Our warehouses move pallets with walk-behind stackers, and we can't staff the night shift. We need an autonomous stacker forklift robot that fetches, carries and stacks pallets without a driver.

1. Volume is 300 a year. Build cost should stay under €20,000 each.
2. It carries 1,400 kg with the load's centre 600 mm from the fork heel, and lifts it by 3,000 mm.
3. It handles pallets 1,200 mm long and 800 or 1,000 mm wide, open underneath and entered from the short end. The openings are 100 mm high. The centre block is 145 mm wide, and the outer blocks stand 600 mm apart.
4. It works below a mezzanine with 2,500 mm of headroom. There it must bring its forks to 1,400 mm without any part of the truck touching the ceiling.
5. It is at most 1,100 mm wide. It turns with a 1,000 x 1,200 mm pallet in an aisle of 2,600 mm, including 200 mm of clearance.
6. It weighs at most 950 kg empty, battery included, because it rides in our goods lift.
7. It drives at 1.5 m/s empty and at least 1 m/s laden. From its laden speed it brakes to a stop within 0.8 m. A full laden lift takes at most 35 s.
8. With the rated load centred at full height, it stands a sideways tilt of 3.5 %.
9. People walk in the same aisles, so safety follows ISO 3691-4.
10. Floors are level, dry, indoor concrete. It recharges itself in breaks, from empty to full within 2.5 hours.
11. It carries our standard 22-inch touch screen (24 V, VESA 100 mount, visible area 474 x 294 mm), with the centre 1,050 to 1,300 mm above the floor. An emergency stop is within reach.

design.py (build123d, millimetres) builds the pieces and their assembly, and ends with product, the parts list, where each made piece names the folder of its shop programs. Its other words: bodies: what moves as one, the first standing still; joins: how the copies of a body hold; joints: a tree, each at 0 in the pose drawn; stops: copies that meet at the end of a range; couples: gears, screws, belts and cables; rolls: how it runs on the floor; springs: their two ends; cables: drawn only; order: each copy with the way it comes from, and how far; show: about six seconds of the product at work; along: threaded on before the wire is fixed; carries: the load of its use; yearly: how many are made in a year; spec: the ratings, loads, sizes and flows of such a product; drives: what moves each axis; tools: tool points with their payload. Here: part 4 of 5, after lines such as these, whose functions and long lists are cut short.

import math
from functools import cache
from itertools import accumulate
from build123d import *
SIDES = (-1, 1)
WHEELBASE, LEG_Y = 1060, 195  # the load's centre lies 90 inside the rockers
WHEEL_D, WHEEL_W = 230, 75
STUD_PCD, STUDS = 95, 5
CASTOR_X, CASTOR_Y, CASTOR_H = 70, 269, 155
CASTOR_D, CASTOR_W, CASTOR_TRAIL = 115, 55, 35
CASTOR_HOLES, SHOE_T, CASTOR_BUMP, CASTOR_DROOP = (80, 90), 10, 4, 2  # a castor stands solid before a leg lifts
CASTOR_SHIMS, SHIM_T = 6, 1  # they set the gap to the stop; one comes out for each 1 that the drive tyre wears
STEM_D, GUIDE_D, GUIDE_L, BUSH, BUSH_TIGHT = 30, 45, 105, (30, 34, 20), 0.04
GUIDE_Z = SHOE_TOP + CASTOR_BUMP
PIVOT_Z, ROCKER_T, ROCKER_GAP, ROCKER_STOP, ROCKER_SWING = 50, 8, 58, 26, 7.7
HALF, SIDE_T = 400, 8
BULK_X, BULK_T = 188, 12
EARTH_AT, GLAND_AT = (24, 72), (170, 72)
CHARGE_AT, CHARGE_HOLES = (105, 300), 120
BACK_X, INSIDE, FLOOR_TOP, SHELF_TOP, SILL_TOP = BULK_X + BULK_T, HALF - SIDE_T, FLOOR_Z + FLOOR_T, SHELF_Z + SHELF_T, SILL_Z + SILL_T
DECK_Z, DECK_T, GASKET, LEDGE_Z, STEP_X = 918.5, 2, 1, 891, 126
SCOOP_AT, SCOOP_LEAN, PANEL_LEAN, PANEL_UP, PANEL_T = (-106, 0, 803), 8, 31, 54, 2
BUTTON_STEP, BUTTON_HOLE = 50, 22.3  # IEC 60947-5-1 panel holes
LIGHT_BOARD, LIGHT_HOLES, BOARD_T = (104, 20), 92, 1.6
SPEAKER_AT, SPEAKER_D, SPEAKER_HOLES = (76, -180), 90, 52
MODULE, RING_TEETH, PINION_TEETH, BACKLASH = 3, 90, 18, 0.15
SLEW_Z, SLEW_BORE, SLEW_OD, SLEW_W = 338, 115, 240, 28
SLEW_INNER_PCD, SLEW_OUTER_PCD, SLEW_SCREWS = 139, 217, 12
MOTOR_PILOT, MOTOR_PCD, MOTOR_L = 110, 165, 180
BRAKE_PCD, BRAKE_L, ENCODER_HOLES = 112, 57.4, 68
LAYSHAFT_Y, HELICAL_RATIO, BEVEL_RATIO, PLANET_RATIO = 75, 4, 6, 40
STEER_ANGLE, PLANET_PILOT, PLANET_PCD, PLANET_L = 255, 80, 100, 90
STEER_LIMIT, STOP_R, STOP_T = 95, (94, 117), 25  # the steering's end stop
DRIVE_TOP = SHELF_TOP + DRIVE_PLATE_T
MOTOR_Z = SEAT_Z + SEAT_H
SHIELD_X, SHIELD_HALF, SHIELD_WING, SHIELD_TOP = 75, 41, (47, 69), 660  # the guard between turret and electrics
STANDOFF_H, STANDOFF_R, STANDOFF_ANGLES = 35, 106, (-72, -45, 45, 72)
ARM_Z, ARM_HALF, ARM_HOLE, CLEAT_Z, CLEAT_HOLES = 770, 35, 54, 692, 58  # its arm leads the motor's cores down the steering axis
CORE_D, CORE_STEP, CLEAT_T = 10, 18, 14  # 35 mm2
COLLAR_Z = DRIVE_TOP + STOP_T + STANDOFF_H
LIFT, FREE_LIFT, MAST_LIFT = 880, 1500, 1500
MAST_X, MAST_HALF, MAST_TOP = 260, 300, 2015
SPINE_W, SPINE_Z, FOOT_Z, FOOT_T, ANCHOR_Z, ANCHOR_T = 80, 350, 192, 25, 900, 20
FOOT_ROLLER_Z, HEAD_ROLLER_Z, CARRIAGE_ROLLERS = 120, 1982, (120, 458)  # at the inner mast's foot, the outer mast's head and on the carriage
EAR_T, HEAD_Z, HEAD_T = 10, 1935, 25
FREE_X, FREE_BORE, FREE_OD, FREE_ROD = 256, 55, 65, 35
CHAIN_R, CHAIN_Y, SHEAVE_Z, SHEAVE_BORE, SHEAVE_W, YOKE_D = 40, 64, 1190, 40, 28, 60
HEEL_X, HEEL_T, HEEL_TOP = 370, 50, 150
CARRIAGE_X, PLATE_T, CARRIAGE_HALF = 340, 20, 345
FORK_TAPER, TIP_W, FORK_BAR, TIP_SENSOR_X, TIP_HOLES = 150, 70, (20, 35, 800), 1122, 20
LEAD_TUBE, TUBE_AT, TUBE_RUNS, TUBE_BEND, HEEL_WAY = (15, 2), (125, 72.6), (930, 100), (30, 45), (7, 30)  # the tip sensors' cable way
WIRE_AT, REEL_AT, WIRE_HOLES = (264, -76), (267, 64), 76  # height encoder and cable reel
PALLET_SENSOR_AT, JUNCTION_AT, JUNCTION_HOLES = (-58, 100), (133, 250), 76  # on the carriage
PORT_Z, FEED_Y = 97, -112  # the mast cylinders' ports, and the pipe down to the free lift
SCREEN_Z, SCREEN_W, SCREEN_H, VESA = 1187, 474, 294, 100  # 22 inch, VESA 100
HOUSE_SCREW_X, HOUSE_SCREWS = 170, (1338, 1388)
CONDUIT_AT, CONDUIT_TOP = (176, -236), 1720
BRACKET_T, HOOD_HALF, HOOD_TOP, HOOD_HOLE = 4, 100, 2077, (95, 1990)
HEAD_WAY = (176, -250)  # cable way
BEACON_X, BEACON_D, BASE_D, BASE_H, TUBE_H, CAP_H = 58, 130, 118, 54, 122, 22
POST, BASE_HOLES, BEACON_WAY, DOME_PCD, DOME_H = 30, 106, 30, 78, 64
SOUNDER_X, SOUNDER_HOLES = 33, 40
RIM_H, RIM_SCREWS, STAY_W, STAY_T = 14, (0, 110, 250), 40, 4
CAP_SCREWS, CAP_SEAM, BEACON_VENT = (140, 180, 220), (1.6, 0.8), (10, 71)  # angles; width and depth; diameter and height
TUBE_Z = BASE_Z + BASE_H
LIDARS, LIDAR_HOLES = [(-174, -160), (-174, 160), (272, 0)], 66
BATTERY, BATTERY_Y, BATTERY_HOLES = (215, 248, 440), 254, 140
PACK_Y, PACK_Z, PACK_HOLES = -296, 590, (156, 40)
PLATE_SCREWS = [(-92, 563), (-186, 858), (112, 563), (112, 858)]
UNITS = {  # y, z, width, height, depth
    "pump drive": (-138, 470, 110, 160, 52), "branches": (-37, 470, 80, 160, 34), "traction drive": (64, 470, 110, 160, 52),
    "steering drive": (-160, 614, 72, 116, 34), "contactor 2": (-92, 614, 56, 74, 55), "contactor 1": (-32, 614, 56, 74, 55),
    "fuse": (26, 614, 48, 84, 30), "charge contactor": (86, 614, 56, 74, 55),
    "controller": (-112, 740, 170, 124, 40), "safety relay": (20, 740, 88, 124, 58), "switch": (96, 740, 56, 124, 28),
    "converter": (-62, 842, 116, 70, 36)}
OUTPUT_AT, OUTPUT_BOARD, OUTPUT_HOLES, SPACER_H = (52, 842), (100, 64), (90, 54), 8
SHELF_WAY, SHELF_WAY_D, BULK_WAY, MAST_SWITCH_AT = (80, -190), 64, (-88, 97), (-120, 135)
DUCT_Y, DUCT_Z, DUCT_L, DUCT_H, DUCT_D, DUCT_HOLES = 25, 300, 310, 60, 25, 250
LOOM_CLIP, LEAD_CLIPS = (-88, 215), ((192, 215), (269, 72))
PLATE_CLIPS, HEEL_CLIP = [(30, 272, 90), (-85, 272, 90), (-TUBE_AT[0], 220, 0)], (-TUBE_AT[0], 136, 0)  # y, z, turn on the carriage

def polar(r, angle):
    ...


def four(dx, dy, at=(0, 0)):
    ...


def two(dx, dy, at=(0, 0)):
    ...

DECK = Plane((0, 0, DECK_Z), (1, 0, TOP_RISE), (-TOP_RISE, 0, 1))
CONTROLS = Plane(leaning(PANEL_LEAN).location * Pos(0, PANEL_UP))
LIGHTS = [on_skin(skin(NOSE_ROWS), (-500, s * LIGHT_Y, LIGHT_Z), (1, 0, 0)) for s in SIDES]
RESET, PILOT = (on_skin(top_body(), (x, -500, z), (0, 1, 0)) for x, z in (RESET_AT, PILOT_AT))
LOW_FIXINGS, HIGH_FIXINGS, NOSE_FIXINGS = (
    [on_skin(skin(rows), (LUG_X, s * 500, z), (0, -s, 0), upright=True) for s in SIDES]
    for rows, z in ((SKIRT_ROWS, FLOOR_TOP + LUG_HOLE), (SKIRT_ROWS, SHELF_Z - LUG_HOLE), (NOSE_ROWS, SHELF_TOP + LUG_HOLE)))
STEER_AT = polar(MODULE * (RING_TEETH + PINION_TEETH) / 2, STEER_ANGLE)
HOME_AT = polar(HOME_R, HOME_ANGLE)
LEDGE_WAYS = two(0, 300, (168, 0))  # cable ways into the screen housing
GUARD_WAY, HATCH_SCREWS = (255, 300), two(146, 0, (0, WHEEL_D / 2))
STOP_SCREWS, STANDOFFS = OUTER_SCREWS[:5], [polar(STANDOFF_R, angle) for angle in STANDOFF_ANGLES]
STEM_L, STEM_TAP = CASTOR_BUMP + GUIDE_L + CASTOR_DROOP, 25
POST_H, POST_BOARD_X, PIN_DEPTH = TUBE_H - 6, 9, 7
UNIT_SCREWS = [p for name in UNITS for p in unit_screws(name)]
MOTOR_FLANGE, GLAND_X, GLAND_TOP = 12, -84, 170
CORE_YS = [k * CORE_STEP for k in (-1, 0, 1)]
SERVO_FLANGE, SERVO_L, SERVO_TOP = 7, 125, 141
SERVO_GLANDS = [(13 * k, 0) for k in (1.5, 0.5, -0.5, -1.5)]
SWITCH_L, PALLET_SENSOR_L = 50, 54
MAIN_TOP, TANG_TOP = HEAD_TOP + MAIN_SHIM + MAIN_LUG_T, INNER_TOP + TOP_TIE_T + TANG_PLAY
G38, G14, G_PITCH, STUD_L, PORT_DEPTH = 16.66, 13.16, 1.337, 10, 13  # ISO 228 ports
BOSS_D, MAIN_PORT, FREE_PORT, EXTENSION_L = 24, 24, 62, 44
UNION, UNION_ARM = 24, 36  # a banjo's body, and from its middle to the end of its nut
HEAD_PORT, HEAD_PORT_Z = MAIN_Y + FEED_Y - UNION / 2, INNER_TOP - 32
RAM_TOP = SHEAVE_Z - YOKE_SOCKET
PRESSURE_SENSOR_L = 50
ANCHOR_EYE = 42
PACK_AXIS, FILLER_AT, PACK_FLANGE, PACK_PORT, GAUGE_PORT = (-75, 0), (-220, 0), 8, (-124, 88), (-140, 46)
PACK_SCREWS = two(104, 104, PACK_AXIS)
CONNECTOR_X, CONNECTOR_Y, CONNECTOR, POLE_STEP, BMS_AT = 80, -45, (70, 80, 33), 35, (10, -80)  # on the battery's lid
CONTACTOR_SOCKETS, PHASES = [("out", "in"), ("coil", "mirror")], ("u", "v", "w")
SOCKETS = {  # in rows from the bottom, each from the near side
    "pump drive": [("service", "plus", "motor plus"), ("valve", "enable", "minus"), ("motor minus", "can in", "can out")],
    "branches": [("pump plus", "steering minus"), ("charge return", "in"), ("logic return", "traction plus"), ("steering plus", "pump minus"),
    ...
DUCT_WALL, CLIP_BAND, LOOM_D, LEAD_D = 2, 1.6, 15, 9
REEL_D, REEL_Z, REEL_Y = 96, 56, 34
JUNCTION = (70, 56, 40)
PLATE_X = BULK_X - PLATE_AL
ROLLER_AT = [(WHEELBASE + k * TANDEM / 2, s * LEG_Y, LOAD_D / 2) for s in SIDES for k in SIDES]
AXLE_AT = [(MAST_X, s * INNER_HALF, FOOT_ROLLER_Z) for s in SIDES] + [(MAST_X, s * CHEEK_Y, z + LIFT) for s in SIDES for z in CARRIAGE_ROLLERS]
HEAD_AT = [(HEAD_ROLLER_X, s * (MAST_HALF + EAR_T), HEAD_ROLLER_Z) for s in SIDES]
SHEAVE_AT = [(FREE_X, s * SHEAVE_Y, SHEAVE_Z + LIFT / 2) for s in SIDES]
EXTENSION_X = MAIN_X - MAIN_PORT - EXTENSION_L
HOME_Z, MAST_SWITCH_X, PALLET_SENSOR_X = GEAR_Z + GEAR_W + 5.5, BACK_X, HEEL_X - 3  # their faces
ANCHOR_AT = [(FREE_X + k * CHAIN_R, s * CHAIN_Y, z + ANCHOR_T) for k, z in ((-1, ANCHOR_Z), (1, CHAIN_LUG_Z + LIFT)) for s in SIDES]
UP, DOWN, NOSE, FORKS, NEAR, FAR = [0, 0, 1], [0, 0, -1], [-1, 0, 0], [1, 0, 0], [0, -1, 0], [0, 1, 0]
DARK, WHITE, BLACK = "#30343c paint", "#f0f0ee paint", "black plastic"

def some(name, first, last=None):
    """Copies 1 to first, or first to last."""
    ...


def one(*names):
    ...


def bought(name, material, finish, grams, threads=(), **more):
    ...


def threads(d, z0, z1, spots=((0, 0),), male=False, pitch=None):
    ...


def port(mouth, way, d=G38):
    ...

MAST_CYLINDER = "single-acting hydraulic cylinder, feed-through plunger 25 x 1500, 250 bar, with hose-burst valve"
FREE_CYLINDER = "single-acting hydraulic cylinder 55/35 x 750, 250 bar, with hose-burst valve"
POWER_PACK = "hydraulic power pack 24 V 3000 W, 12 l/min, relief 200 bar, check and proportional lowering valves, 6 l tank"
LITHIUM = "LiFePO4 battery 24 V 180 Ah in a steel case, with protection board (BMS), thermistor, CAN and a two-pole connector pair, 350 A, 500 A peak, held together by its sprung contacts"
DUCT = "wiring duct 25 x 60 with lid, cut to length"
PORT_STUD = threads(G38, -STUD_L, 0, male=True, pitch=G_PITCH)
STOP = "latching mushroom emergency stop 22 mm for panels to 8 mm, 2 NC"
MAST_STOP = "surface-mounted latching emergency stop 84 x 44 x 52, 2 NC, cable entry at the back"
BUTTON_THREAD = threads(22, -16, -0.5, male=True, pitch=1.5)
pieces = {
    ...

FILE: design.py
    "Barrel shim": bought("shim rings DIN 988 11 x 17, a pack of 2 mm", "steel", "steel", 2),  # takes up the welded mast's height
    "Mast barrel": bought(MAST_CYLINDER, "steel", "#202020 paint", 7200, port((-MAIN_PORT, 0, PORT_Z), FORKS)),
    "Mast ram": bought(MAST_CYLINDER, "hardened steel", "chrome", 6300, threads(10, TANG_TOP, TANG_TOP - 20) + port((0, HEAD_PORT, HEAD_PORT_Z), NEAR)),
    "Free lift barrel": bought(FREE_CYLINDER, "steel", "#202020 paint", 7700, threads(8, FOOT_Z + 1, FOOT_Z + 20)),
    "Free lift ram": bought(FREE_CYLINDER, "hardened steel", "chrome", 7900, threads(10, RAM_TOP, RAM_TOP - 26)),
    "Port extension": bought("hexagon extension G3/8 male and female, 315 bar, with captive seal", "steel", "zinc steel", 120, PORT_STUD + port((0, 0, EXTENSION_L), DOWN)),
    "Banjo union": bought("banjo union G3/8 to 12L, 315 bar, with captive seals", "steel", "zinc steel", 160, PORT_STUD),
    "Banjo tee": bought("three-way banjo union G3/8 to 12L, 315 bar, with captive seals", "steel", "zinc steel", 210, PORT_STUD),
    "Bleed plug": bought("screw plug G3/8 with captive seal", "steel", "zinc steel", 27, PORT_STUD),
    "Pressure sensor": bought("pressure sensor G1/4, 250 bar, 24 V", "stainless steel", "steel", 70, threads(G14, -STUD_L, 0, male=True, pitch=G_PITCH)),
    "Chain anchor": bought("anchor bolt M12 for leaf chain LH0844, 10.9", "alloy steel", "blackened steel", 100, threads(12, -ANCHOR_T - 20, 20, male=True)),
    "Tip sensor": bought("photoelectric distance sensor 24 V", "zinc", BLACK, 45, threads(4, 0, -9, two(TIP_HOLES, 0))),
    "Pump manifold": bought(POWER_PACK, "aluminium", "aluminium", 3500, port((*PACK_PORT, 0), NEAR) + port((*GAUGE_PORT, 0), FORKS, G14)),
    "Pump motor": bought(POWER_PACK, "steel", "black paint", 11000),
    "Oil tank": bought(POWER_PACK, "HDPE", "white plastic", 6800, threads(6, -32, -46, PACK_SCREWS)),
    "Battery": bought(LITHIUM, "steel", "#3c4650 paint", 58000),
    "Battery plug": bought(LITHIUM, "PC", "red plastic", 300),
    "Pump drive": bought("pump motor controller 24 V 250 A with valve output, safe enable input and precharge, CAN", "aluminium", BLACK, 1200),
    "Traction drive": bought("traction servo controller 24 V 150 A with safe torque off and precharge, CAN", "aluminium", BLACK, 1200),
    "Contactor": bought("main contactor 24 V 400 A with mirror contact", "PA6", BLACK, 600),
    "Charge contactor": bought("charging contactor 24 V 150 A with mirror contact", "PA6", BLACK, 420),
    "Main fuse": bought("fuse block with 400 A, 125 A and 10 A fuses", "PA6", "#b03020 plastic", 150),
    "Branch fuse block": bought("fuse block with 200 A, 150 A and 50 A fuses and a return bar", "PA6", "#b03020 plastic", 520),
    "Steering drive": bought("steering servo controller 24 V 50 A with safe torque off, safe position output and precharge, CAN", "aluminium", BLACK, 380),
    "Converter": bought("isolated DC converter 24 V to 24 V, 8 A", "aluminium", "aluminium", 420),
    "Controller": bought("mobile robot controller 24 V 15 W with Wi-Fi, CAN and Ethernet", "aluminium", "#2f4fb0 paint", 800),
    "Safety relay": bought("configurable safety relay 24 V with speed, angle and height monitoring, PL e", "PA6", "yellow plastic", 520),
    "Ethernet switch": bought("Ethernet hub 24 V, eight powered ports", "aluminium", "grey paint", 200),
    "Board spacer": bought("hexagon standoff M3 x 8, male and female", "brass", "nickel", 1.7, threads(3, SPACER_H, 2) + threads(3, 0, -5, male=True)),
    "Collar standoff": bought("hexagon standoff M6 x 35, male and female", "steel", "zinc steel", 23, threads(6, STANDOFF_H, STANDOFF_H - 12) + threads(6, 0, -10, male=True)),
    "Obstacle lidar": bought("safety laser scanner (lidar) 24 V 4 W, two OSSD outputs, switched fields, Ethernet, PL d", "aluminium", BLACK, 450),
    "Navigation lidar": bought("navigation lidar 360 degrees, 24 V 7 W", "aluminium", "#3a3f3a plastic", 270),
    "Height encoder": bought("two-channel draw-wire encoder 3500 mm, 24 V, PL d", "aluminium", "aluminium", 450),
    "Cable reel": bought("spring cable reel with slip rings, 3.5 m of five cores, 24 V", "PA6", BLACK, 650),
    "Junction box": bought("sensor junction box, three ports, 24 V", "PA6", "grey plastic", 120),
    "Charge contacts": bought("charging contact plate, two poles, 100 A", "copper on PA6", "copper", 420),
    "Speaker": bought("surface speaker 90 mm, 8 ohm 5 W", "ABS", BLACK, 130),
    "Stop button": bought(STOP, "PA6", "red plastic", 28, BUTTON_THREAD),
    "Stop contacts": bought(STOP, "PA6", "grey plastic", 28),
    "Mast stop box": bought(MAST_STOP, "PA6", "yellow plastic", 60),
    "Mast stop": bought(MAST_STOP, "PA6", "red plastic", 20),
    "Power button": bought("latching push button 22 mm, red, 24 V 10 A", "PA6", "red plastic", 25, BUTTON_THREAD),
    "Key switch": bought("key switch 22 mm, manual and automatic", "zinc", BLACK, 50, BUTTON_THREAD),
    "Reset button": bought("flat push button 22 mm, 36 mm head, 1 NO", "stainless steel", "#8c8484 plastic", 45, BUTTON_THREAD),
    "Reset seal": bought("rubber panel seal 22 x 36 x 1.2", "rubber NBR", "black rubber", 0.8),
    "Pilot seal": bought("rubber panel seal 8 x 11 x 1.2", "rubber NBR", "black rubber", 0.1),
    "Button nut": bought("panel nut M22 x 1.5", "PA6", "grey plastic", 2, threads(22, 0, 5, pitch=1.5)),
    "Pilot nut": bought("panel nut M8 x 0.75 of the pilot lamp", "brass", "nickel", 3, threads(8, 0, 4, pitch=0.75)),
    "Pilot lamp": bought("LED pilot lamp 8 mm, 24 V", "brass", BLACK, 6, threads(8, -14, 0, male=True, pitch=0.75)),
    "Screen": bought("open-frame touch screen 22 inch, 24 V 25 W, VESA 100", "steel", "#101418 plastic", 4500, threads(4, 0, -9, four(VESA, VESA))),
    "Side lamp": bought("amber LED side lamp 110 x 58, 24 V 1 W", "PC", "#e09010 plastic", 70),
    "Beacon vent": bought("push-in rubber breather plug for a 10 mm hole", "rubber EPDM", "black rubber", 0.9),
    "Beacon seal": bought("foam ring 124 x 130 x 2", "foam", "black rubber", 0.4),
    "Sounder": bought("flashing sounder 72 mm, 24 V 2 W", "PC", "#7a2424 plastic", 110, threads(4, 0, -8, two(0, SOUNDER_HOLES))),
    "Conduit": bought("corrugated conduit 34 mm with M25 fitting", "PA6", "#3a3a40 plastic", 80, threads(25, -12, 0, male=True, pitch=1.5)),
    "Conduit nut": bought("lock nut M25 x 1.5", "PA6", BLACK, 3, threads(25, 0, 6, pitch=1.5)),
    "Guard grommet": bought("rubber grommet 14 x 18 x 3", "rubber", "black rubber", 1),
    "Hood grommet": bought("rubber grommet 14 x 18 x 2", "rubber", "black rubber", 1),
    "Deck grommet": bought("rubber grommet 14 x 18 x 6", "rubber", "black rubber", 1),
    "Head grommet": bought("rubber grommet 16 x 20 x 25", "rubber", "black rubber", 4),
    "Bulkhead grommet": bought("rubber grommet 26 x 30 x 12", "rubber", "black rubber", 4),
    "Shelf grommet": bought("rubber grommet 60 x 64 x 15", "rubber", "black rubber", 10),
    "Arm grommet": bought("rubber grommet 50 x 54 x 3", "rubber", "black rubber", 4),
    "Core cleat": bought("split cable cleat for three cores of 10, with M4 nuts", "PA6", BLACK, 16, threads(4, 0, CLEAT_T, two(CLEAT_HOLES, 0))),
    "Pipe grommet": bought("slit rubber grommet 12 x 16 x 20", "rubber NBR", "black rubber", 3),
    "Cable duct": bought(DUCT, "PVC", "grey plastic", 85),
    "Duct lid": bought(DUCT, "PVC", "grey plastic", 60),
    "Loom clip": bought("rubber-lined P-clip DIN 3016, 15 x 12", "steel", "zinc steel", 8),
    "Lead clip": bought("rubber-lined P-clip DIN 3016, 9 x 12", "steel", "zinc steel", 6),
}


def on_axle(k):
    return [f"{name}-{k}" for name in ("Stub axle", "Roller bearing inner", "Plug disc", "Thrust plug", "Plug screw", "Jam screw")]


RUNNERS = some("Mast roller", 6) + some("Head roller", 2) + some("Chain sheave", 2)
RUNNER_BODIES = [f"mast roller {k}" for k in range(1, 7)] + ["head roller 1", "head roller 2", "sheave 1", "sheave 2"]
AXLE_BODIES = ["inner mast"] * 2 + ["carriage"] * 4 + ["frame"] * 2 + ["ram"] * 2
AXLE_HOSTS = some("Inner rail", 2) + [name for name in some("Carriage cheek", 2) for _ in SIDES]
OUTER_RAILS = one("Outer rail", "Far outer rail")

bodies = {
    "frame": one("Bulkhead"),
    "turret": one("Gearbox case", "Ring gear", "Home flag screw", "Slewing inner ring", "Motor seat", "Stop peg", "Traction stator", "Brake body", "Motor encoder")
    + some("Turret screw", SLEW_SCREWS) + some("Motor screw", 4) + some("Brake screw", 3) + some("Encoder screw", 2),
    "drive wheel": one("Gearbox output", "Drive rim", "Drive tyre") + some("Wheel nut", STUDS),
    "layshaft": one("Gearbox layshaft"),
    "traction rotor": one("Traction rotor", "Gearbox input", "Brake disc"),
    "pinion": one("Planetary carrier", "Steering pinion", "Thick washer", "End screw"),
    "steering rotor": one("Steering rotor", "Planetary sun"),
    "inner mast": some("Inner rail", 2) + one("Top tie", "Bottom tie", "Spine", "Cylinder foot", "Anchor plate", "Pipe grommet", "Barrel strap", "Free lift barrel", "Bleed plug")
    + ["Thick washer-2", "End screw-2", "Banjo union-2"] + some("Strap screw", 2) + some("Rest screw", 2) + some("Mast ram", 2) + some("Ram screw", 2)
    + some("Ram washer", 2) + some("Track bar", 2) + some("Chain anchor", 2) + some("Anchor nut", 2) + some("Anchor nut", 5, 6) + on_axle(1) + on_axle(2),
    "carriage": one("Carriage plate", "Heel bar", "Pallet sensor", "Sensor nut", "Junction box") + some("Junction screw", 2)
    + some("Lead tube", 2) + some("Lead clip", 5, 8) + some("Loom screw", 8, 11)
    + some("Carriage cheek", 2) + some("Chain lug", 2) + some("Fork", 2) + some("Fork bar", 4) + some("Tip rib", 4) + some("Tip sensor", 2)
    + some("Tip screw", 4) + some("Chain anchor", 3, 4) + some("Anchor nut", 3, 4) + some("Anchor nut", 7, 8) + [c for k in (3, 4, 5, 6) for c in on_axle(k)],
    "ram": one("Free lift ram", "Sheave yoke", "Yoke screw") + some("Sheave bearing inner", 2) + some("Shaft circlip", 2),
    **{body: [runner] for body, runner in zip(RUNNER_BODIES, RUNNERS)},
    **{f"castor shoe {k}": [f"{name}-{k}" for name in ("Castor shoe", "Castor stem", "Stem washer", "Stem screw", "Castor plate")]
       + some("Castor shim", CASTOR_SHIMS * k)[-CASTOR_SHIMS:] + some("Castor screw", 4 * k - 3, 4 * k) for k in (1, 2)},
    **{f"castor {k}": [f"Castor fork-{k}"] for k in (1, 2)},
    **{f"castor wheel {k}": [f"Castor wheel-{k}"] for k in (1, 2)},
    **{f"rocker {k}": some("Rocker plate", 2 * k - 1, 2 * k) + some("Load axle", 2 * k - 1, 2 * k) + some("Load bearing inner", 4 * k - 3, 4 * k) for k in (1, 2)},
    **{f"load roller {k}": [f"Load roller-{k}"] + some("Load bearing outer", 2 * k - 1, 2 * k) for k in (1, 2, 3, 4)},
}


def hinge(name, on, at, axis, moves=None, **more):
    return {"name": name, "type": "hinge", "on": on, "moves": moves or name, "at": list(at), "axis": axis, **more}


def slide(name, on, moves, at, low, high):
    return {"name": name, "type": "slide", "on": on, "moves": moves, "at": at, "axis": UP, "range": [low, high]}


joints = [
    hinge("steering", "frame", (0, 0, SLEW_Z), UP, "turret", range=[-STEER_LIMIT, STEER_LIMIT]),  # the controller steers to 90
    hinge("traction", "turret", (0, 0, WHEEL_D / 2), FAR, "drive wheel"),
    slide("mast lift", "frame", "inner mast", [MAST_X, 0, HEAD_ROLLER_Z], 0, MAST_LIFT),
    slide("fork lift", "inner mast", "carriage", [MAST_X, 0, CARRIAGE_ROLLERS[0] + LIFT], -LIFT, FREE_LIFT - LIFT),
    slide("ram", "inner mast", "ram", [FREE_X, 0, ANCHOR_Z], -LIFT / 2, (FREE_LIFT - LIFT) / 2),
    hinge("layshaft", "turret", (0, LAYSHAFT_Y, 230), UP),
    hinge("traction rotor", "turret", (0, 0, MOTOR_Z), UP),
    hinge("pinion", "frame", (*STEER_AT, SHELF_TOP), UP),
    hinge("steering rotor", "frame", (*STEER_AT, DRIVE_TOP + PLANET_L), UP),
    *[hinge(body, on, at, FAR) for body, on, at in zip(RUNNER_BODIES, AXLE_BODIES, AXLE_AT + HEAD_AT + SHEAVE_AT)],
    *[slide(f"castor travel {k}", "frame", f"castor shoe {k}", [CASTOR_X, s * CASTOR_Y, GUIDE_Z + GUIDE_L / 2], -CASTOR_DROOP, CASTOR_BUMP) for k, s in enumerate(SIDES, 1)],
    *[hinge(f"castor {k}", f"castor shoe {k}", (CASTOR_X, s * CASTOR_Y, CASTOR_H), UP) for k, s in enumerate(SIDES, 1)],
    *[hinge(f"castor wheel {k}", f"castor {k}", (CASTOR_X + CASTOR_TRAIL, s * CASTOR_Y, CASTOR_D / 2), FAR) for k, s in enumerate(SIDES, 1)],
    *[hinge(f"rocker {k}", "frame", (WHEELBASE, s * LEG_Y, PIVOT_Z), FAR, range=[-ROCKER_SWING, ROCKER_SWING]) for k, s in enumerate(SIDES, 1)],
    *[hinge(f"load roller {k}", f"rocker {(k + 1) // 2}", at, FAR) for k, at in enumerate(ROLLER_AT, 1)],
]

stops = [
    *[{"joint": "steering", "at": s * STEER_LIMIT, "between": one("Stop peg", "Steering stop")} for s in SIDES],
    *[{"joint": "mast lift", "at": at, "between": one("Mast ram", "Mast barrel")} for at in (0, MAST_LIFT)],
    {"joint": "fork lift", "at": FREE_LIFT - LIFT, "between": one("Carriage cheek", "Top tie")},
    {"joint": "fork lift", "at": -LIFT, "between": one("Carriage cheek", "Rest screw")},
    *[{"joint": f"castor travel {k}", "at": at, "between": [f"{name}-{k}", f"Castor guide-{k}"]}
      for k in (1, 2) for at, name in ((-CASTOR_DROOP, "Stem washer"), (CASTOR_BUMP, "Castor shoe"))],
    *[{"joint": f"rocker {k}", "at": s * ROCKER_SWING, "between": [f"Rocker plate-{2 * k - 1}", f"Rocker stop screw-{k}"]} for k in (1, 2) for s in SIDES],
]

couples = [
    {"follows": "pinion", "drive": "steering", "ratio": -RING_TEETH / PINION_TEETH, "between": one("Steering pinion", "Ring gear")},
    {"follows": "steering rotor", "drive": "pinion", "ratio": PLANET_RATIO, "between": one("Planetary sun", "Planetary carrier"), "unit": True},
    {"follows": "layshaft", "drive": "traction", "ratio": BEVEL_RATIO, "between": one("Gearbox layshaft", "Gearbox output"), "unit": True},
    {"follows": "traction rotor", "drive": "layshaft", "ratio": -HELICAL_RATIO, "between": one("Gearbox input", "Gearbox layshaft"), "unit": True},
    {"follows": "ram", "drive": "fork lift", "ratio": 0.5, "cable": True},  # it is the ram that drives the carriage, by two leaf chains
]

# MIG; the thin housings are TIG welded and dressed, and stub axles welded from behind in their bevels and ground flush.
# The tracks of rollers, plugs and pads are masked when the masts are coated.
# Legs, head plate, fork heels and the heel bar's seams are bevelled and welded right through, and the toes at the heels ground smooth;
# the bevels and beads are not drawn
WELDS = {
    "Bulkhead-1": one("Floor plate", "Drive shelf", "Near side", "Far side", "Sill") + some("Castor bracket", 2) + some("Mast pad", 4),
    "Near side-1": one("Floor plate", "Drive shelf", "Deck beam", "Castor bracket"),
    "Far side-1": one("Floor plate", "Drive shelf", "Deck beam") + ["Castor bracket-2"],
    "Floor plate-1": one("Bumper rail") + some("Cover lug", 2) + some("Cover lug", 7, 8),
    "Drive shelf-1": some("Cover lug", 3, 6) + some("Cover lug", 9, 10),
    "Drive guard-1": some("Guard cheek", 2),
    "Turret collar-1": one("Turret guard"),
    "Deck beam-1": one("Deck carrier"),
    **{f"Castor {host}-{k}": [f"Castor {name}-{k}"] for host, name in (("bracket", "guide"), ("shoe", "stem")) for k in (1, 2)},
    "Sill-1": some("Leg", 2) + OUTER_RAILS,
    **{rail: (some("Mast pad", 4) + some("Tray pad", 4) + some("Pane pad", 6))[k - 1::2] + [f"Head ear-{k}"] for k, rail in enumerate(OUTER_RAILS, 1)},
    **{f"Inner rail-{k}": [f"Track bar-{k}"] for k in (1, 2)},
    "Head plate-1": some("Head ear", 2) + OUTER_RAILS,
    "Bottom tie-1": some("Inner rail", 2) + one("Spine", "Cylinder foot"),
    "Top tie-1": some("Inner rail", 2) + one("Spine"),
    "Spine-1": one("Anchor plate"),
    "Carriage plate-1": one("Heel bar") + some("Carriage cheek", 2) + some("Chain lug", 2),
    "Heel bar-1": some("Carriage cheek", 2) + some("Fork", 2) + some("Fork bar", 4),
    **{f"Fork-{k}": some("Fork bar", 2 * k - 1, 2 * k) + some("Tip rib", 2 * k - 1, 2 * k) + [f"Lead tube-{k}"] for k in (1, 2)},
    "Housing band-1": one("Housing front"),
    "Hood-1": one("Lidar bracket", "Hood back"),
}

joins = [
    *[[copy, host, "weld"] for host, copies in WELDS.items() for copy in copies],
    *[[f"Stub axle-{k}", host, "weld"] for k, host in enumerate(AXLE_HOSTS, 1)],
    *[[f"Roller bearing inner-{k}", f"Stub axle-{k}", "press"] for k in range(1, 7)],
    *[[ring, "Sheave yoke-1", "press"] for ring in some("Sheave bearing inner", 2)],
    *[[pin, "Drive shelf-1", "press"] for pin in some("Drive pin", 2)],
    *[[pin, "Beacon post-1", "press"] for pin in some("Post pin", 4)],
    ["Stop peg-1", "Motor seat-1", "press"],
    *[[f"Thrust plug-{k}", f"Stub axle-{k}", "press"] for k in range(1, 7)],
    *[[f"{name}-{k}", f"{host}-{k}", "press"] for name, host in (("Head plug", "Head axle"), ("Barrel bush", "Mast barrel")) for k in (1, 2)],
    *[[f"Load bearing inner-{k}", f"Load axle-{(k + 1) // 2}", "press"] for k in range(1, 9)],
    *[[f"Load bearing outer-{k}", f"Load roller-{(k + 1) // 2}", "press"] for k in range(1, 9)],
    *[[axle, plate, "press"] for k in (1, 3) for axle in some("Load axle", k, k + 1) for plate in some("Rocker plate", k, k + 1)],
    *[[f"Guide bush-{k}", f"Castor guide-{(k + 1) // 2}", "press"] for k in range(1, 5)],
    *[[nut, "Drive guard-1", "press"] for nut in some("Clinch nut", 12, 13)],
    *[[nut, "Screen tray-1", "press"] for nut in some("Clinch nut", 8) + some("Clinch nut", 14, 17)],
    *[[nut, "Housing front-1", "press"] for nut in some("Clinch nut", 9, 11)],
    *[[lens, "Nose cover-1", "glue"] for lens in some("Light lens", 2)],
    *[[f"Cover pad-{k}", f"Cover lug-{k}", "glue"] for k in range(1, 7)],
    ["Bumper strip-1", "Bumper rail-1", "glue"],
]


# ---------------------------------------------------------------- Order of assembly

def put(copies, way=None, travel=60):
    copies = [copies] if isinstance(copies, str) else copies
    return {"put": copies, "from": list(way), "travel": travel} if way else {"put": copies}


def thread_in(copies, *path):
    return {"put": copies, "path": list(path)}


def group(name, *steps):
    return {"group": name, "steps": list(steps)}


def both_sides(name, count=1, first=1, travel=60):
    """count copies from the near side, the next from the far side."""
    return [put(some(name, k, k + count - 1), way, travel) for k, way in ((first, NEAR), (first + count, FAR))]


def runner_steps(*numbers):
    """Roller, disc and plug go onto a stub axle from outside, the two set screws into it from inside."""
    for k in numbers:
        out, back = (NEAR, FAR) if AXLE_AT[k - 1][1] < 0 else (FAR, NEAR)
        _, ring, disc, plug, *screws = on_axle(k)
        yield from (put([ring, f"Mast roller-{k}"], out), put(disc, out), put(plug, out), *[put(screw, back) for screw in screws])


def head_steps(k, out, back):
    """A head roller is let down between the masts, and its axle pushed in from outside."""
    disc, *screws = (f"{name}-{len(AXLE_AT) + k}" for name in ("Plug disc", "Plug screw", "Jam screw"))
    return [group(f"head axle {k}", put(f"Head axle-{k}"), put(disc, back), put(f"Head plug-{k}", back), *[put(screw, out) for screw in screws]),
            put(f"Head shim-{k}", UP, 80), put([f"Head bearing inner-{k}", f"Head roller-{k}"], UP, 80), put(f"@head axle {k}", out, 80),
            put(f"Axle screw-{k}", UP), thread_in([f"Head circlip-{k}"], [0, 5 * back[1], 0], [0, 0, 80])]


def under_shelf(*copies):
    """Onto the bulkhead, in from the nose with a step down on the way, while the drive guard is off."""
    return thread_in(list(copies), [-340, 0, 0], [0, 0, 40], [-200, 0, 0])


def anchor_steps(k):
    return [put([f"@anchor {k}", f"@anchor {k + 1}"], UP, 45), put(some("Anchor nut", k + 4, k + 5), DOWN, 25)]


order = [
    # Chassis and outer mast, welded in a jig; each weldment is coated before anything is screwed to it
    *[group(f"shoe {k}", put(f"Castor shoe-{k}"), put(f"Castor stem-{k}", UP)) for k in (1, 2)],
    *[group(f"guide {k}", put(f"Castor bracket-{k}"), put(f"Castor guide-{k}", UP, 100)) for k in (1, 2)],
    group("guard", put("Drive guard-1"), *both_sides("Guard cheek"), put(some("Clinch nut", 12, 13), FORKS), put(some("Guard grommet", 2), NOSE)),
    put("Bulkhead-1"), put("Floor plate-1", NOSE), put("@guide 1", NOSE, 600), put("@guide 2", NOSE, 600),
    put(some("Cover lug", 2) + some("Cover lug", 7, 8), UP), put("Drive shelf-1", NOSE, 600),
    put(some("Cover lug", 3, 4) + some("Cover lug", 9, 10), NOSE, 400), put(some("Cover lug", 5, 6), UP), put("Near side-1", NEAR), put("Far side-1", FAR),
    put("Deck beam-1", UP, 120), put("Deck carrier-1", UP),
    put("Bumper rail-1", NOSE, 500), put("Sill-1", FORKS), put(some("Leg", 2), FORKS),
    put(some("Mast pad", 4), FORKS), put(OUTER_RAILS, FORKS, 900), *both_sides("Head ear"), put("Head plate-1", UP, 100), put(some("Tray pad", 4) + some("Pane pad", 6), NOSE, 600),
    *both_sides("Grease screw"), *both_sides("Sill screw"), put(some("Drive pin", 2), UP),
    *[thread_in([f"Earth screw-{k}"], [0, 20 * s, 0], [0, 0, 60]) for k, s in enumerate(SIDES, 1)],
    *[thread_in([f"Earth nut-{k}"], [0, -100 * s, 0], [0, 0, -100]) for k, s in enumerate(SIDES, 1)],
    *both_sides("Cable gland"), put("Charge contacts-1", FAR), put(some("Contact screw", 2), FAR),
    put("Bulkhead grommet-1", FORKS), put(one("Shelf grommet", "Head grommet"), UP), put("Deck grommet-1", DECK.z_dir),
    # Load rollers and castors
    *[group(f"load roller {k}", put(f"Load roller-{k}"), put([f"Load bearing inner-{2 * k - 1}", f"Load bearing outer-{2 * k - 1}"], NEAR),
            put(f"Load axle-{k}", FAR, 90), put([f"Load bearing inner-{2 * k}", f"Load bearing outer-{2 * k}"], FAR)) for k in (1, 2, 3, 4)],
    *[group(f"rocker {k}", put(f"Rocker plate-{2 * k - 1}"), put(f"@load roller {2 * k - 1}", FAR), put(f"@load roller {2 * k}", FAR),
            put(f"Rocker plate-{2 * k}", FAR)) for k in (1, 2)],
    put("@rocker 1", UP, 100), put("@rocker 2", UP, 100), *both_sides("Rocker pin", travel=130), put(some("Pin screw", 2), UP), put(some("Rocker stop screw", 2), NEAR),
    put(some("Guide bush", 4)[1::2], DOWN, 280), put(some("Guide bush", 4)[::2], DOWN, 200),
    put(some("Castor spring", 2), DOWN, 230), *[thread_in([f"@shoe {k}"], [0, 0, -STEM_L - 2], [-31, 0, 0], [0, 0, -200]) for k in (1, 2)],
    put(some("Stem washer", 2), UP, 120), put(some("Stem screw", 2), UP, 140),

    under_shelf("Cable duct-1", "Loom clip-1", *some("Lead clip", 4)), under_shelf(*some("Loom screw", 7)), under_shelf("Duct lid-1"),
    *[put(some("Castor shim", 2 * CASTOR_SHIMS)[k::CASTOR_SHIMS], DOWN, 180) for k in reversed(range(CASTOR_SHIMS))],
    *[put([f"Castor plate-{k}", f"Castor fork-{k}", f"Castor wheel-{k}"], DOWN, 180) for k in (1, 2)], put(some("Castor screw", 8), DOWN, 180),
    # Inner mast and carriage
    *[group(f"anchor {k}", put(f"Chain anchor-{k}"), put(f"Anchor nut-{k}", DOWN)) for k in (1, 2, 3, 4)],
    *[group(f"fork {k}", put(f"Fork-{k}"), put(f"Lead tube-{k}", DOWN), put(some("Fork bar", 2 * k - 1, 2 * k), DOWN), put(some("Tip rib", 2 * k - 1, 2 * k), DOWN)) for k in (1, 2)],
    group("carriage", put("Heel bar-1"), put("Carriage plate-1", UP), put(some("Carriage cheek", 2), NOSE), put(some("Chain lug", 2), NOSE, 120), *both_sides("Stub axle", 2, 3),
          put("@fork 1", FORKS), put("@fork 2", FORKS), *runner_steps(3, 4, 5, 6), *anchor_steps(3), put(some("Tip sensor", 2), DOWN), put(some("Tip screw", 4), UP),
          put("Pallet sensor-1", NOSE), put("Sensor nut-1", NOSE), put("Junction box-1", NOSE, 120), put(some("Junction screw", 2), NOSE, 120),
          put(some("Lead clip", 5, 8), NOSE, 120), put(some("Loom screw", 8, 11), NOSE, 120)),
    group("yoke", put("Sheave yoke-1"), *[put([f"Sheave bearing inner-{k}", f"Chain sheave-{k}"], way) for k, way in ((1, NEAR), (2, FAR))], *both_sides("Shaft circlip")),
    *[group(f"cylinder {k}", put([f"Mast barrel-{k}", f"Mast ram-{k}"]), put(f"Barrel bush-{k}", UP)) for k in (1, 2)],
    group("mast", put("Bottom tie-1"), put(some("Inner rail", 2), FORKS), put("Spine-1", NOSE), put("Top tie-1", UP), put("Cylinder foot-1", FORKS, 120),
          put("Anchor plate-1", FORKS, 120), *both_sides("Track bar"), *both_sides("Stub axle"), *runner_steps(1, 2), put("Pipe grommet-1", UP),
          {"put": one("Free lift barrel", "Free lift ram"), "path": [[0, 0, 30], [150, 0, 0]]}, put("Barrel strap-1", FORKS), put(some("Strap screw", 2), FORKS),
          put("Thick washer-2", DOWN, 120), put("End screw-2", DOWN, 120),
          put("@yoke", UP), put("Yoke screw-1", UP, 80), *anchor_steps(1),
          *[thread_in([f"@cylinder {k}"], [0, 0, -30], [300, 0, 0]) for k in (1, 2)], put(some("Ram washer", 2), UP), put(some("Ram screw", 2), UP),
          put("Banjo union-2", FAR, 30), put("Bleed plug-1", NEAR, 30),
          put("@carriage", DOWN, 1400), put(some("Rest screw", 2), FORKS, 120)),
    put(["Obstacle lidar-3", "Height encoder-1", "Cable reel-1"], UP), put(some("Sensor screw", 5, 10), UP, 120),
    put(some("Barrel shim", 2), UP), put("@mast", UP, 2100), put(some("Barrel screw", 2), UP),
    # Carriage and mast go in with their plugs drawn back; plugs and pads are set last, over the whole lift
    *head_steps(1, NEAR, FAR), *head_steps(2, FAR, NEAR), put(some("Head pad", 2), NOSE, 120), put(some("Pad washer", 4), UP), put(some("Pad screw", 4), UP),
    # Drive and steering are built on their plate on the bench, and lowered through the shelf
    group("steering gear", put(one("Planetary case", "Planetary carrier", "Planetary sun")), put("Steering pinion-1", DOWN), put("Thick washer-1", DOWN),
          put("End screw-1", DOWN)),
    group("seat", put("Motor seat-1"), put("Stop peg-1", NOSE)),
    group("drive", put(one("Gearbox case", "Gearbox input", "Gearbox layshaft", "Gearbox output")), put(one("Drive rim", "Drive tyre"), NEAR, 150),
          put(some("Wheel nut", STUDS), NEAR, 100), put("Ring gear-1", UP, 120), put("Home flag screw-1", UP), put(one("Slewing inner ring", "Slewing outer ring"), UP, 100),
          put("Drive plate-1", UP, 100), put(some("Slewing screw", SLEW_SCREWS - len(STOP_SCREWS)), UP), put("Steering stop-1", UP), put(some("Stop screw", len(STOP_SCREWS)), UP, 80),
          put("@seat", UP), put(some("Turret screw", SLEW_SCREWS), UP, 130), put("Home switch-1", UP, 80), put("Home nut-1", UP),
          put("@steering gear", UP, 120), put(some("Planetary screw", 4), UP, 120)),
    thread_in(["@drive"], [0, 0, 380], [-500, 0, 0]), thread_in(some("Drive screw", 4), [0, 0, 160], [-500, 0, 0]),
    # Electrical plate
    group("electrics", put("Electrical plate-1"),
          put(one("Pump drive", "Traction drive", "Charge contactor", "Main fuse", "Branch fuse block", "Steering drive", "Converter", "Controller", "Safety relay", "Ethernet switch")
              + some("Contactor", 2), NOSE),
          put(some("Unit screw", len(UNIT_SCREWS)), NOSE, 80), put(some("Board spacer", 4), NOSE, 80), put("Output board-1", NOSE, 80), put(some("Board screw", 4), NOSE, 80)),
    thread_in(["@electrics"], [-3, 0, 0], [0, 0, 560], [-500, 0, 0]), put(some("Plate screw", 4), NOSE, 500),
    # Equipment
    put(one("Traction stator", "Traction rotor"), UP), thread_in(some("Motor screw", 4), [0, 0, 300], [-400, 0, 0]),
    put(one("Brake body", "Brake disc"), UP, 90), put(some("Brake screw", 3), UP, 90),
    put("Motor encoder-1", UP), put(some("Encoder screw", 2), UP), thread_in(some("Collar standoff", 4), [0, 0, 300], [-400, 0, 0]),
    group("turret guard", put("Turret collar-1"), put("Turret guard-1", UP), put("Arm grommet-1", UP), put("Core cleat-1", FORKS), put(some("Cleat screw", 2), NOSE)),
    {**thread_in(["@turret guard"], [0, 100, 0], [-400, 0, 0]), "turn": {"at": [0, 0, COLLAR_Z], "axis": UP, "angle": 90}},
    thread_in(some("Collar screw", 4), [0, 0, 360], [-400, 0, 0]),
    group("power pack", put("Pump manifold-1"), put("Pump motor-1", UP), put("Oil tank-1", DOWN), put(some("Pack screw", 2), UP, 200),
          put("Pressure sensor-1", NOSE), put("Banjo union-3", FAR)),
    thread_in(["@power pack"], [-10, 0, 0], [0, 0, 5], [-500, 0, 0]), put(some("Pump screw", 4), NOSE, 500),
    put(one("Steering stator", "Steering rotor"), UP), put(some("Servo screw", 4), UP, 150),
    thread_in(["Battery-1"], [0, 0, 8], [-500, 0, 0]), put(some("Battery screw", 2), UP), put(some("Battery screw", 3, 4), NOSE, 500),
    thread_in(["Battery plug-1"], [0, -80, 0], [-400, 0, 0]),
    # The oil unions are pressure-tested and the mast switch is set with the bay open; then guard and scanners close it
    under_shelf("Mast switch-1", *some("Port extension", 2)), under_shelf("Sensor nut-2"), under_shelf("Banjo tee-1", "Banjo union-1"),
    thread_in(["@guard"], [-100, 0, 0], [0, 0, 40], [-300, 0, 0]), put(some("Guard screw", 4), NOSE, 300),
    thread_in(some("Obstacle lidar", 2), [0, 0, 40], [-300, 0, 0]), thread_in(some("Sensor screw", 4), [0, 0, 120], [-300, 0, 0]),
    # Covers
    thread_in(["Wheel hatch-1"], [-20, 0, 0], [0, 0, 40], [-200, 0, 0]), put(some("Hatch screw", 2), NOSE, 200),
    *[put(f"Cover pad-{k}", p.z_dir) for k, p in enumerate(LOW_FIXINGS + HIGH_FIXINGS + NOSE_FIXINGS, 1)],
    put("Bumper strip-1", NOSE, 500), thread_in(["Skirt-1"], [-20, 0, 0], [0, 0, 30], [-400, 0, 0]),
    group("top cover", put("Top cover-1"), put("Reset seal-1", RESET.z_dir), put("Reset button-1", RESET.z_dir), put("Button nut-4", -RESET.z_dir),
          put("Pilot seal-1", PILOT.z_dir), put("Pilot lamp-1", PILOT.z_dir), put("Pilot nut-1", -PILOT.z_dir)),
    thread_in(["@top cover"], [-0.5, 0, 0], [0, 0, 40], [-6, 0, 0], [0, 0, 60], [-500, 0, 0]),
    *[group(f"light {k}", put(f"Light lens-{k}"), put(f"Light board-{k}", -p.z_dir), put(some("Light screw", 2 * k - 1, 2 * k), -p.z_dir)) for k, p in enumerate(LIGHTS, 1)],
    group("nose", put("Nose cover-1"), *[put(f"@light {k}", -p.z_dir, 30) for k, p in enumerate(LIGHTS, 1)], put("Control panel-1", CONTROLS.z_dir),
          put(one("Stop button", "Power button", "Key switch"), CONTROLS.z_dir), put(some("Button nut", 3), -CONTROLS.z_dir), put("Stop contacts-1", -CONTROLS.z_dir)),
    put("@nose", NOSE, 400), *[put(f"Cover {name}-{k}", p.z_dir) for k, p in enumerate(LOW_FIXINGS + HIGH_FIXINGS + NOSE_FIXINGS, 1) for name in ("sleeve", "screw")],
    # Screen housing
    group("screen", put("Screen tray-1"), put(some("Clinch nut", 2) + some("Clinch nut", 5, 6) + some("Clinch nut", 14, 15), FAR),
          put(some("Clinch nut", 3, 4) + some("Clinch nut", 7, 8) + some("Clinch nut", 16, 17), NEAR),
          put("Screen-1", NOSE), put(some("Screen screw", 4), FORKS)),
    thread_in(["@screen"], [0, 0, 50], [-400, 0, 0]), put(some("Tray screw", 4), NOSE),
    put("Mast guard-1", NOSE, 300), put(some("Pane washer", 6), NOSE), put(some("Pane screw", 6), NOSE),
    group("housing", put("Housing front-1"), put(some("Clinch nut", 9, 11), FORKS), put("Housing band-1", FORKS), put("Bezel-1", NOSE), put(some("Housing screw", 5, 7), NOSE),
          put("Conduit-1", UP), put("Conduit nut-1", DOWN)),
    thread_in(["@housing"], [-6, 0, 0], [0, 0, 50], [-400, 0, 0]), *both_sides("Housing screw", 2), *both_sides("Side lamp"), *both_sides("Lamp screw", 2),
    *[put([f"Mast stop box-{k}", f"Mast stop-{k}"], way) for k, way in ((1, NEAR), (2, FAR))], *both_sides("Mast stop screw", 2),
    put("Deck gasket-1", DECK.z_dir, 30), put("Deck-1", DECK.z_dir, 30), put(some("Deck screw", 4), DECK.z_dir), put("Speaker-1", DECK.z_dir), put(some("Speaker screw", 4), DECK.z_dir),
    # Beacon and navigation lidar
    group("post", put("Beacon post-1"), put(some("Post pin", 2), DOWN), put(some("Post pin", 3, 4), UP)),
    group("beacon", put("Beacon base-1"), put("@post", UP), put("Post screw-1", DOWN, 80), *both_sides("Light board", 1, 3), *both_sides("Light screw", 2, 5),
          put("Beacon seal-1", UP, 140), put("Beacon tube-1", UP, 140), put("Beacon vent-1", NOSE), put("Beacon seal-2", UP),
          put("Lidar seat-1", UP), put("Post screw-2", UP), put("Navigation lidar-1", UP), put(some("Lidar screw", 3), UP, 80),
          put("Beacon stay-1", FORKS), put(some("Stay screw", 2), FORKS), *[put(f"Rim screw-{k}", (*polar(1, angle), 0)) for k, angle in enumerate(RIM_SCREWS[1:] + CAP_SCREWS, 1)]),
    group("head", put("Lidar bracket-1"), put("Hood-1", UP), put("Hood back-1", FORKS), put("Hood grommet-1", NEAR), put("Sounder-1", DOWN), put(some("Sounder screw", 2), UP),
          put("@beacon", UP, 140), put(some("Base screw", 2), DOWN)),
    put("@head", UP, 120), put(some("Bracket screw", 4), UP),
]


# ---------------------------------------------------------------- Cables, hoses and chains

def lead(d, *route, finish="black rubber", bend=None):
    """A cable through the corners of its route, each rounded (to the radius bend, if given); a body's name carries the corners after it."""
    body, corners = "frame", []
    for item in route:
        if isinstance(item, str):
            body = item
        else:
            corners.append((body, Vector(item)))
    runs = [b - a for (_, a), (_, b) in zip(corners, corners[1:])]
    room = [run.length * (0.92 if k in (0, len(runs) - 1) else 0.48) for k, run in enumerate(runs)]
    ways = [run.normalized() for run in runs]
    through = [(*corners[0], ways[0])]
    for k, (body, corner) in enumerate(corners[1:-1]):
        cut = bend * math.tan(math.radians(ways[k].get_angle(ways[k + 1]) / 2)) if bend else min(7 * d, room[k], room[k + 1])
        through += [(body, corner - ways[k] * cut, ways[k]), (body, corner + ways[k + 1] * cut, ways[k + 1])]
    through.append((*corners[-1], ways[-1]))
    return {"d": d, "finish": finish, "through": [[body, list(at), list(way)] for body, at, way in through]}


def plug(name, socket, lane):
    """A unit's socket, and the corner in front of it at x = lane."""
    (y, z, width, height, depth), rows = UNITS[name], SOCKETS[name]
    row = next(row for row in rows if socket in row)
    y += (row.index(socket) - (len(row) - 1) / 2) * width / len(row)
    z += (rows.index(row) - (len(rows) - 1) / 2) * (height - 22) / len(rows)
    return [(PLATE_X - depth, y, z), (lane, y, z)]


CHANNELS = ("lamp 2", "light 2", "light 1", "sounder", "beacon 2", "beacon 1", "lamp 1")
OUTPUT_PLUGS = {"supply": (32, -22), "inputs": (-11, -22), **{name: (11 * k, 22) for k, name in enumerate(CHANNELS, -3)}}
LIGHT_PLUG_X, LIGHT_PLUG_Y = -32, 4  # its plug goes in from the board's edge


def output_plug(name, lane):
    y, z = OUTPUT_AT[0] - OUTPUT_PLUGS[name][0], OUTPUT_AT[1] + OUTPUT_PLUGS[name][1]
    return [(PLATE_X - SPACER_H - BOARD_T, y, z), (lane, y, z)]


def link(d, start, end, lane, **more):
    """From one unit's socket to another's."""
    a, b = (output_plug(socket, lane) if name == "output board" else plug(name, socket, lane) for name, socket in (start, end))
    return lead(d, *a, *b[::-1], **more)


def off(plane, *points):
    return [tuple(plane.from_local_coords(p)) for p in points]


def down_way(dx, dy, z):
    """Down through the shelf's cable way."""
    return [(SHELF_WAY[0] + dx, SHELF_WAY[1] + dy, height) for height in (SHELF_TOP + 90, z)]


def by_duct(dx, dy, dz, end):
    """Down, and along the duct past the steering gear as far as y = end."""
    x, z = BULK_X - DUCT_D / 2, DUCT_Z + dz
    return [*down_way(dx, dy, z), (x, SHELF_WAY[1] + dy, z), (x, end, z)]


def to_side(s, dx):
    """Down, and through two clips behind a castor to that side."""
    (y, _), (_, z), x = *LEAD_CLIPS, BULK_X - CLIP_BAND - LEAD_D / 2 + dx
    start = by_duct(-3 + 1.25 * dx, 25, 1.25 * dx - 16, y) if s > 0 else [*down_way(14 + 1.25 * dx, -19, 325 + 1.25 * dx), (x, -y, 325 + 1.25 * dx)]
    return [*start, (x, s * y, 245), (x, s * y, z), (x, s * 330, z)]


def to_loom(k):
    """Down, and through the clip over the bulkhead's cable way, as the k-th of five leads."""
    dx, dy = polar(4.5, 180 + 72 * k)
    return [*down_way(-20 + 5.5 * k, 13 + 1.5 * k, 330), (BULK_X - CLIP_BAND - LOOM_D / 2 + dx, LOOM_CLIP[0] + dy, 248)]


def to_sill(k, dz, end):
    """On through the bulkhead as far as x = end."""
    x, y, _ = to_loom(k)[-1]
    return [*to_loom(k), (x, y, 180), (x - 8, y, BULK_WAY[1] + dz), (end, y, BULK_WAY[1] + dz)]


def to_scanner(k, side):
    """One of the two leads of an obstacle lidar."""
    x, y = LIDARS[k - 1]
    if k == 3:
        return [*to_sill(2.5 + side / 2, 1 + 3 * side, 216), (216, 8 * side, BULK_WAY[1] + 1 + 3 * side), (x - 36, 8 * side, BULK_WAY[1] + 1 + 3 * side)]
    s, z = SIDES[k - 1], GUARD_WAY[1] + 3 * side
    start = by_duct(10 + 3 * side, 22 - side, 3 * side - 5, 215) if s > 0 else down_way(3 * side, -25, z)
    lane = (-105 - 3 * side, s * GUARD_WAY[0])
    return [*start, (20, s * 228, z), (-20, lane[1], z), (*lane, z), (*lane, 74 - 7 * side), (x + 22, y + s * 30, 74 - 7 * side)]


def up_way(k, dx, dy):
    """Up into the screen housing."""
    x, y = LEDGE_WAYS[k][0] + dx, LEDGE_WAYS[k][1] + dy
    return [(124, y, 852 - dx), (x, y, 852 - dx), (x, y, 940)]


def to_beacon(dx, dy):
    """Up the conduit, in a loop over the mast head, through the hood and into the beacon's base."""
    (cx, cy), (hx, hy), (gx, gz) = CONDUIT_AT, HEAD_WAY, HOOD_HOLE
    return [*up_way(0, dx, dy - 3), (cx + dx, cy + dy, 1100), (cx + dx, cy + dy, CONDUIT_TOP + 50), (hx + dx, hy + dy, HEAD_Z - 60), (hx + dx, hy + dy, 2030),
            (150, -225, 2068 + dx), (gx + dy, -180, 2040), (gx + dy, -160, gz + dx), (gx + dy, -78, gz + dx), (160, -55, gz + dx), (160, dy, gz + dx - 2)]


def beacon_lead(s, start):
    x, y, z = BEACON_X + BEACON_WAY, s * (POST / 2 + BOARD_T + 2), TUBE_Z + TUBE_H / 2 + s * LIGHT_PLUG_X
    return lead(3, *start, *to_beacon(-1, 4 * s), (x, 4 * s, HOOD_HOLE[1] - 3), (x, 4 * s, z - 18), (x + 6, y, z), (BEACON_X + POST_BOARD_X + LIGHT_PLUG_Y + 3, y, z))


def traction_core(phase, y):
    """Up the back of the turret guard through the cleat, over in a bow, and down through the arm, where it twists with the steering."""
    x, top, low = SHIELD_X + CLEAT_T / 2, ARM_Z + 80, ARM_Z - 80
    return lead(CORE_D, *plug("traction drive", phase, x), (x, y, CLEAT_Z - 50), (x, y, CLEAT_Z), (x, y, top), (-4, y, top),
                "turret", (-4, y, low), (GLAND_X, y, low), (GLAND_X, y, MOTOR_Z + GLAND_TOP), **ORANGE)


def to_encoder(side):
    """Between the traction cores, and down through the arm."""
    x, y, z = CORE_STEP / 2, side * CORE_STEP / 2, ARM_Z + 62
    return [(SHIELD_X + 20, y, z), (x, y, z), "turret", (x, y, ARM_Z - 70), (x, y, ENCODER_TOP)]


def to_servo(k):
    """Down into the steering servo's k-th gland."""
    (x, y), z = polar(SERVO_GLANDS[k][0], STEER_ANGLE), DRIVE_TOP + PLANET_L + SERVO_TOP
    return [(STEER_AT[0] + x, STEER_AT[1] + y, z + rise) for rise in (37, 0)]


def chain(s):
    y, top = s * CHAIN_Y, SHEAVE_Z + LIFT / 2
    return {"d": 12, "finish": "blackened steel", "through": [
        ["inner mast", [FREE_X - CHAIN_R, y, ANCHOR_AT[0][2] + ANCHOR_EYE], UP], ["ram", [FREE_X - CHAIN_R, y, top], UP], ["ram", [FREE_X, y, top + CHAIN_R], FORKS],
        ["ram", [FREE_X + CHAIN_R, y, top], DOWN], ["carriage", [FREE_X + CHAIN_R, y, ANCHOR_AT[2][2] + ANCHOR_EYE], DOWN]]}


def carriage_lead(d, *route):
    """Its corners are given with the forks down."""
    return lead(d, "carriage", *[(x, y, z + LIFT) for x, y, z in route], bend=3.3 * d)


def through_clips(shift):
    """From the junction box across the carriage and down to the heel bar's clip, shifted off the clips' middle."""
    plate, heel = (x - CLIP_BAND - LEAD_D / 2 for x in (CARRIAGE_X, HEEL_X - HEEL_T))
    y, z = HEEL_CLIP[0] - shift, PLATE_CLIPS[0][1] + shift
    return [(plate, JUNCTION_Y, z), (plate, y, z), (plate, y, 200), (heel, y, 165), (heel, y, HEEL_CLIP[1] - 12)]


def tip_lead(s):
    """Down through the heel bar, and along the fork in its tube."""
    y, z, (angle, r) = s * TUBE_AT[0], TUBE_AT[1], TUBE_BEND
    back, rise = polar(74, HEEL_WAY[1])
    knee = HEEL_X + TUBE_RUNS[0] + r * math.tan(math.radians(angle / 2))
    start = [(HEEL_X - back, y, JUNCTION_AT[1] - JUNCTION[1] / 2)] if s > 0 else through_clips(1.8)
    return carriage_lead(4, *start, (HEEL_X - back, y, z + rise), (HEEL_X, y, z), (knee, y, z),
                         (knee + (LEG_Y - TUBE_AT[0]) / math.tan(math.radians(angle)), s * LEG_Y, z), (HEEL_X + TIP_SENSOR_X - 18, s * LEG_Y, z))


RED, ORANGE, BLUE, YELLOW, GREEN = ({"finish": f"{colour} rubber"} for colour in ("red", "orange", "blue", "yellow", "green"))
BATTERY_TOP, JUNCTION_Y, ENCODER_TOP = SHELF_TOP + BATTERY[2], JUNCTION_AT[0] - JUNCTION[0] / 2, MOTOR_Z + MOTOR_L + BRAKE_L + 28
PLUS, MINUS = ((x, BATTERY_Y + CONNECTOR_Y - CONNECTOR[1], BATTERY_TOP + CONNECTOR[2] / 2) for x, _ in two(POLE_STEP, 0, (CONNECTOR_X, 0)))
BMS = [(BMS_AT[0], BATTERY_Y + BMS_AT[1], BATTERY_TOP + z) for z in (12, 60)]
PUMP_STUDS = [[(BULK_X + x, PACK_Y, PACK_Z + z) for z in (260, 217)] for x, _ in two(50, 0, PACK_AXIS)]
LAMP_X, UNION_X, HOSE_AT = HOUSE_SCREW_X, EXTENSION_X - UNION / 2, (BULK_X + PACK_PORT[0], PACK_Y + PACK_PORT[1] + UNION / 2)
REEL_OUT = (REEL_AT[0] + 40, REEL_AT[1] + 40)
GAUGE_END, GAUGE_Y = BULK_X + GAUGE_PORT[0] - PRESSURE_SENSOR_L, PACK_Y + GAUGE_PORT[1]

# Supply rails
#   Power, 24 V: battery plug > 400 A fuse > two contactors in series > branch fuses, by 70 mm2 and copper bars of 20 x 4.
#   Branches, each with its own return: pump drive (160 A) 200 A and 35 mm2, traction drive (150 A peak) 150 A and 35 mm2,
#   steering drive (50 A peak) 50 A and 10 mm2.
#   Charging, 100 A: contacts > charge contactor > 125 A fuse > battery, 25 mm2; the contacts are dead until the controller has docked.
#   The electrical plate is bonded to the earth screws on both sides; neither pole lies on the frame.
#   Logic, 24 V, 8 A: 10 A fuse > latching power button > converter > controller, safety relay, output board and Ethernet hub.
#   The hub powers the navigation lidar and the screen, the safety relay the obstacle lidars.
# Motors and sensors
#   Traction motor (60 A, 150 A peak): traction drive, by three fine-stranded cores of 35 mm2 that twist on the steering axis, as its encoder's leads do.
#   Steering servo (50 A peak): steering drive, by three cores of 10 mm2; its encoder and the home switch have leads of their own.
#   Pump motor, 35 mm2, and lowering valve: pump drive. The fixed leads pass behind the turret guard, and above or outside its collar.
#   Drives and battery: controller, by CAN. Tip, pallet and pressure sensors, key and speaker: controller.
#   The pressure tells the load, and that it has been set down; lowering stops before the chains go slack.
#   Lidars' data and screen: controller, by Ethernet.
#   Blue lights, amber lamps, beacon and sounder: the output board, a channel each.
# Stop circuit (ISO 3691-4)
#   Into the safety relay, on two channels: the three obstacle lidars, the three stop buttons in series, bumper strip, motor encoder, steering angle,
#   height encoder and mast switch; also the reset button, the controller's watchdog and each of the three contactors' mirror contacts.
#   Out of it: both main contactors; the drives' enable inputs, which also precharge them; the brake's coil.
#   A mirror contact that stays open with its coil off blocks the reset and sets off the sounder; the truck can't leave the charger with live contacts.
#   It allows 1.5 m/s nose first (the controller asks 1.2 laden) and 0.6 forks first. It allows 0.3 when steered over 30 degrees
#   or with the forks over 500 up, and 0.15 with the mast out.
#   Forks first and in turns, it lets the truck drive only with the forks under 10 up, too low to carry a pallet, or over 250, clear of the third lidar's beam.
#   No lidar sees the flanks behind the bumper: it steers over 30 degrees only with lamps and sounder on, and where its map leaves them 500 free.
#   Between their clips, leads are tied to each other every 150; the ties are not drawn
cables = [
    lead(15, PLUS, (PLUS[0], 60, PLUS[2]), *plug("fuse", "battery", 98)[::-1], **RED),
    lead(15, MINUS, (MINUS[0], 64, MINUS[2]), *plug("branches", "return", 98)[::-1]),
    link(4, ("fuse", "main"), ("contactor 1", "in"), 104, **RED),
    link(4, ("contactor 1", "out"), ("contactor 2", "in"), 110, **RED),
    link(4, ("contactor 2", "out"), ("branches", "in"), 112, **RED),
    link(10, ("branches", "pump plus"), ("pump drive", "plus"), 96, **RED),
    link(10, ("branches", "pump minus"), ("pump drive", "minus"), 96),
    link(10, ("branches", "traction plus"), ("traction drive", "plus"), 82, **RED),
    link(10, ("branches", "traction minus"), ("traction drive", "minus"), 86),
    link(6, ("branches", "steering plus"), ("steering drive", "plus"), 114, **RED),
    link(6, ("branches", "steering minus"), ("steering drive", "minus"), 128),
    link(9, ("fuse", "charge"), ("charge contactor", "out"), 96, **RED),
    lead(9, *plug("charge contactor", "in", 96), *by_duct(20, -5, 17, 270), (CHARGE_AT[0], 330, CHARGE_AT[1] + 5), (CHARGE_AT[0], HALF, CHARGE_AT[1] + 5), **RED),
    lead(9, *plug("branches", "charge return", 120), *by_duct(20, 8, 7, 270), (CHARGE_AT[0], 330, CHARGE_AT[1] - 5), (CHARGE_AT[0], HALF, CHARGE_AT[1] - 5)),
    *[lead(4, (PLATE_X - 6, y, z), (126, y, z), *to_side(s, 2), (130, s * 382, EARTH_AT[1] + 8), (EARTH_AT[0] + 5, s * (INSIDE - 4), EARTH_AT[1]), **GREEN)
      for s, (y, z) in zip(SIDES, PLATE_SCREWS[::2])],
    # Motors
    lead(10, *plug("pump drive", "motor plus", 66), (70, -196, PUMP_STUDS[0][0][2]), *PUMP_STUDS[0], **RED),
    lead(10, *plug("pump drive", "motor minus", 94), (102, -162, PUMP_STUDS[1][0][2]), *PUMP_STUDS[1]),
    lead(4, *plug("pump drive", "valve", 114), (114, -210, 650), (25, -210, 650), (25, PACK_Y - 25, 650), (25, PACK_Y - 25, PACK_Z + 18)),
    *[traction_core(phase, y) for phase, y in zip(PHASES, CORE_YS)],
    lead(5, *plug("traction drive", "encoder", 112), (76, 96, 710), (90, 28, 770), *to_encoder(1)),
    *[lead(6, *plug("steering drive", phase, 84), *to_servo(k), **ORANGE) for k, phase in enumerate(PHASES)],
    lead(5, *plug("steering drive", "encoder", 126), (56, -132, 648), *to_servo(3)),
    lead(3, *plug("steering drive", "home", 106), (10, -204, 570), (-100, -204, 500), (-132, -70, 430), (*HOME_AT, 430),
         (*HOME_AT, HOME_Z + SWITCH_L + 10)),  # round the outside of the steering servo
    # Logic supply
    lead(3, *plug("fuse", "logic", 138), (60, -28, 848), *off(CONTROLS, (-4, 0, -55), (-4, 0, PANEL_T - 32)), **RED),
    lead(3, *plug("converter", "plus", 132), (-24, -16, 804), *off(CONTROLS, (4, 0, -55), (4, 0, PANEL_T - 32)), **RED),
    link(3, ("converter", "minus"), ("branches", "logic return"), 70),
    link(5, ("converter", "controller"), ("controller", "supply"), 124),
    link(5, ("converter", "safety relay"), ("safety relay", "supply"), 104),
    link(5, ("converter", "output board"), ("output board", "supply"), 116),
    link(5, ("converter", "switch"), ("switch", "supply"), 124),
    # Controller
    link(5, ("controller", "outputs"), ("output board", "inputs"), 114),
    link(5, ("controller", "ethernet"), ("switch", "controller"), 120, **BLUE),
    link(4, ("controller", "can"), ("steering drive", "can in"), 124, **BLUE),
    link(4, ("steering drive", "can out"), ("pump drive", "can in"), 116, **BLUE),
    link(4, ("pump drive", "can out"), ("traction drive", "can in"), 116, **BLUE),
    lead(4, *plug("controller", "battery", 118), (45, -50, BMS[1][2]), (45, 120, BMS[1][2]), *BMS[::-1], **BLUE),
    link(4, ("controller", "charge"), ("charge contactor", "coil"), 112),
    lead(4, *plug("controller", "key", 130), (4, -56, 810), *off(CONTROLS, (BUTTON_STEP, 0, -55), (BUTTON_STEP, 0, PANEL_T - 32))),
    lead(3, *plug("controller", "speaker", SPEAKER_AT[0]), *off(DECK, (*SPEAKER_AT, -50), (*SPEAKER_AT, GASKET + DECK_T))),
    lead(4, *plug("controller", "pressure", 112), (-25, -215, 700), (-25, GAUGE_Y, PACK_Z), (GAUGE_END, GAUGE_Y, PACK_Z)),
    # The forks' sensors: by the reel, which keeps its cable taut, to the junction box
    lead(5, *plug("controller", "forks", 102), *to_sill(1, -7, 212), (212, REEL_AT[1], BULK_WAY[1] - 7), (REEL_AT[0] - 25, REEL_AT[1], BULK_WAY[1] - 7)),
    lead(5, (*REEL_OUT, SILL_TOP + REEL_Z + 26), "carriage", (*REEL_OUT, JUNCTION_AT[1] - JUNCTION[1] / 2 + LIFT)),
    *[tip_lead(s) for s in SIDES],
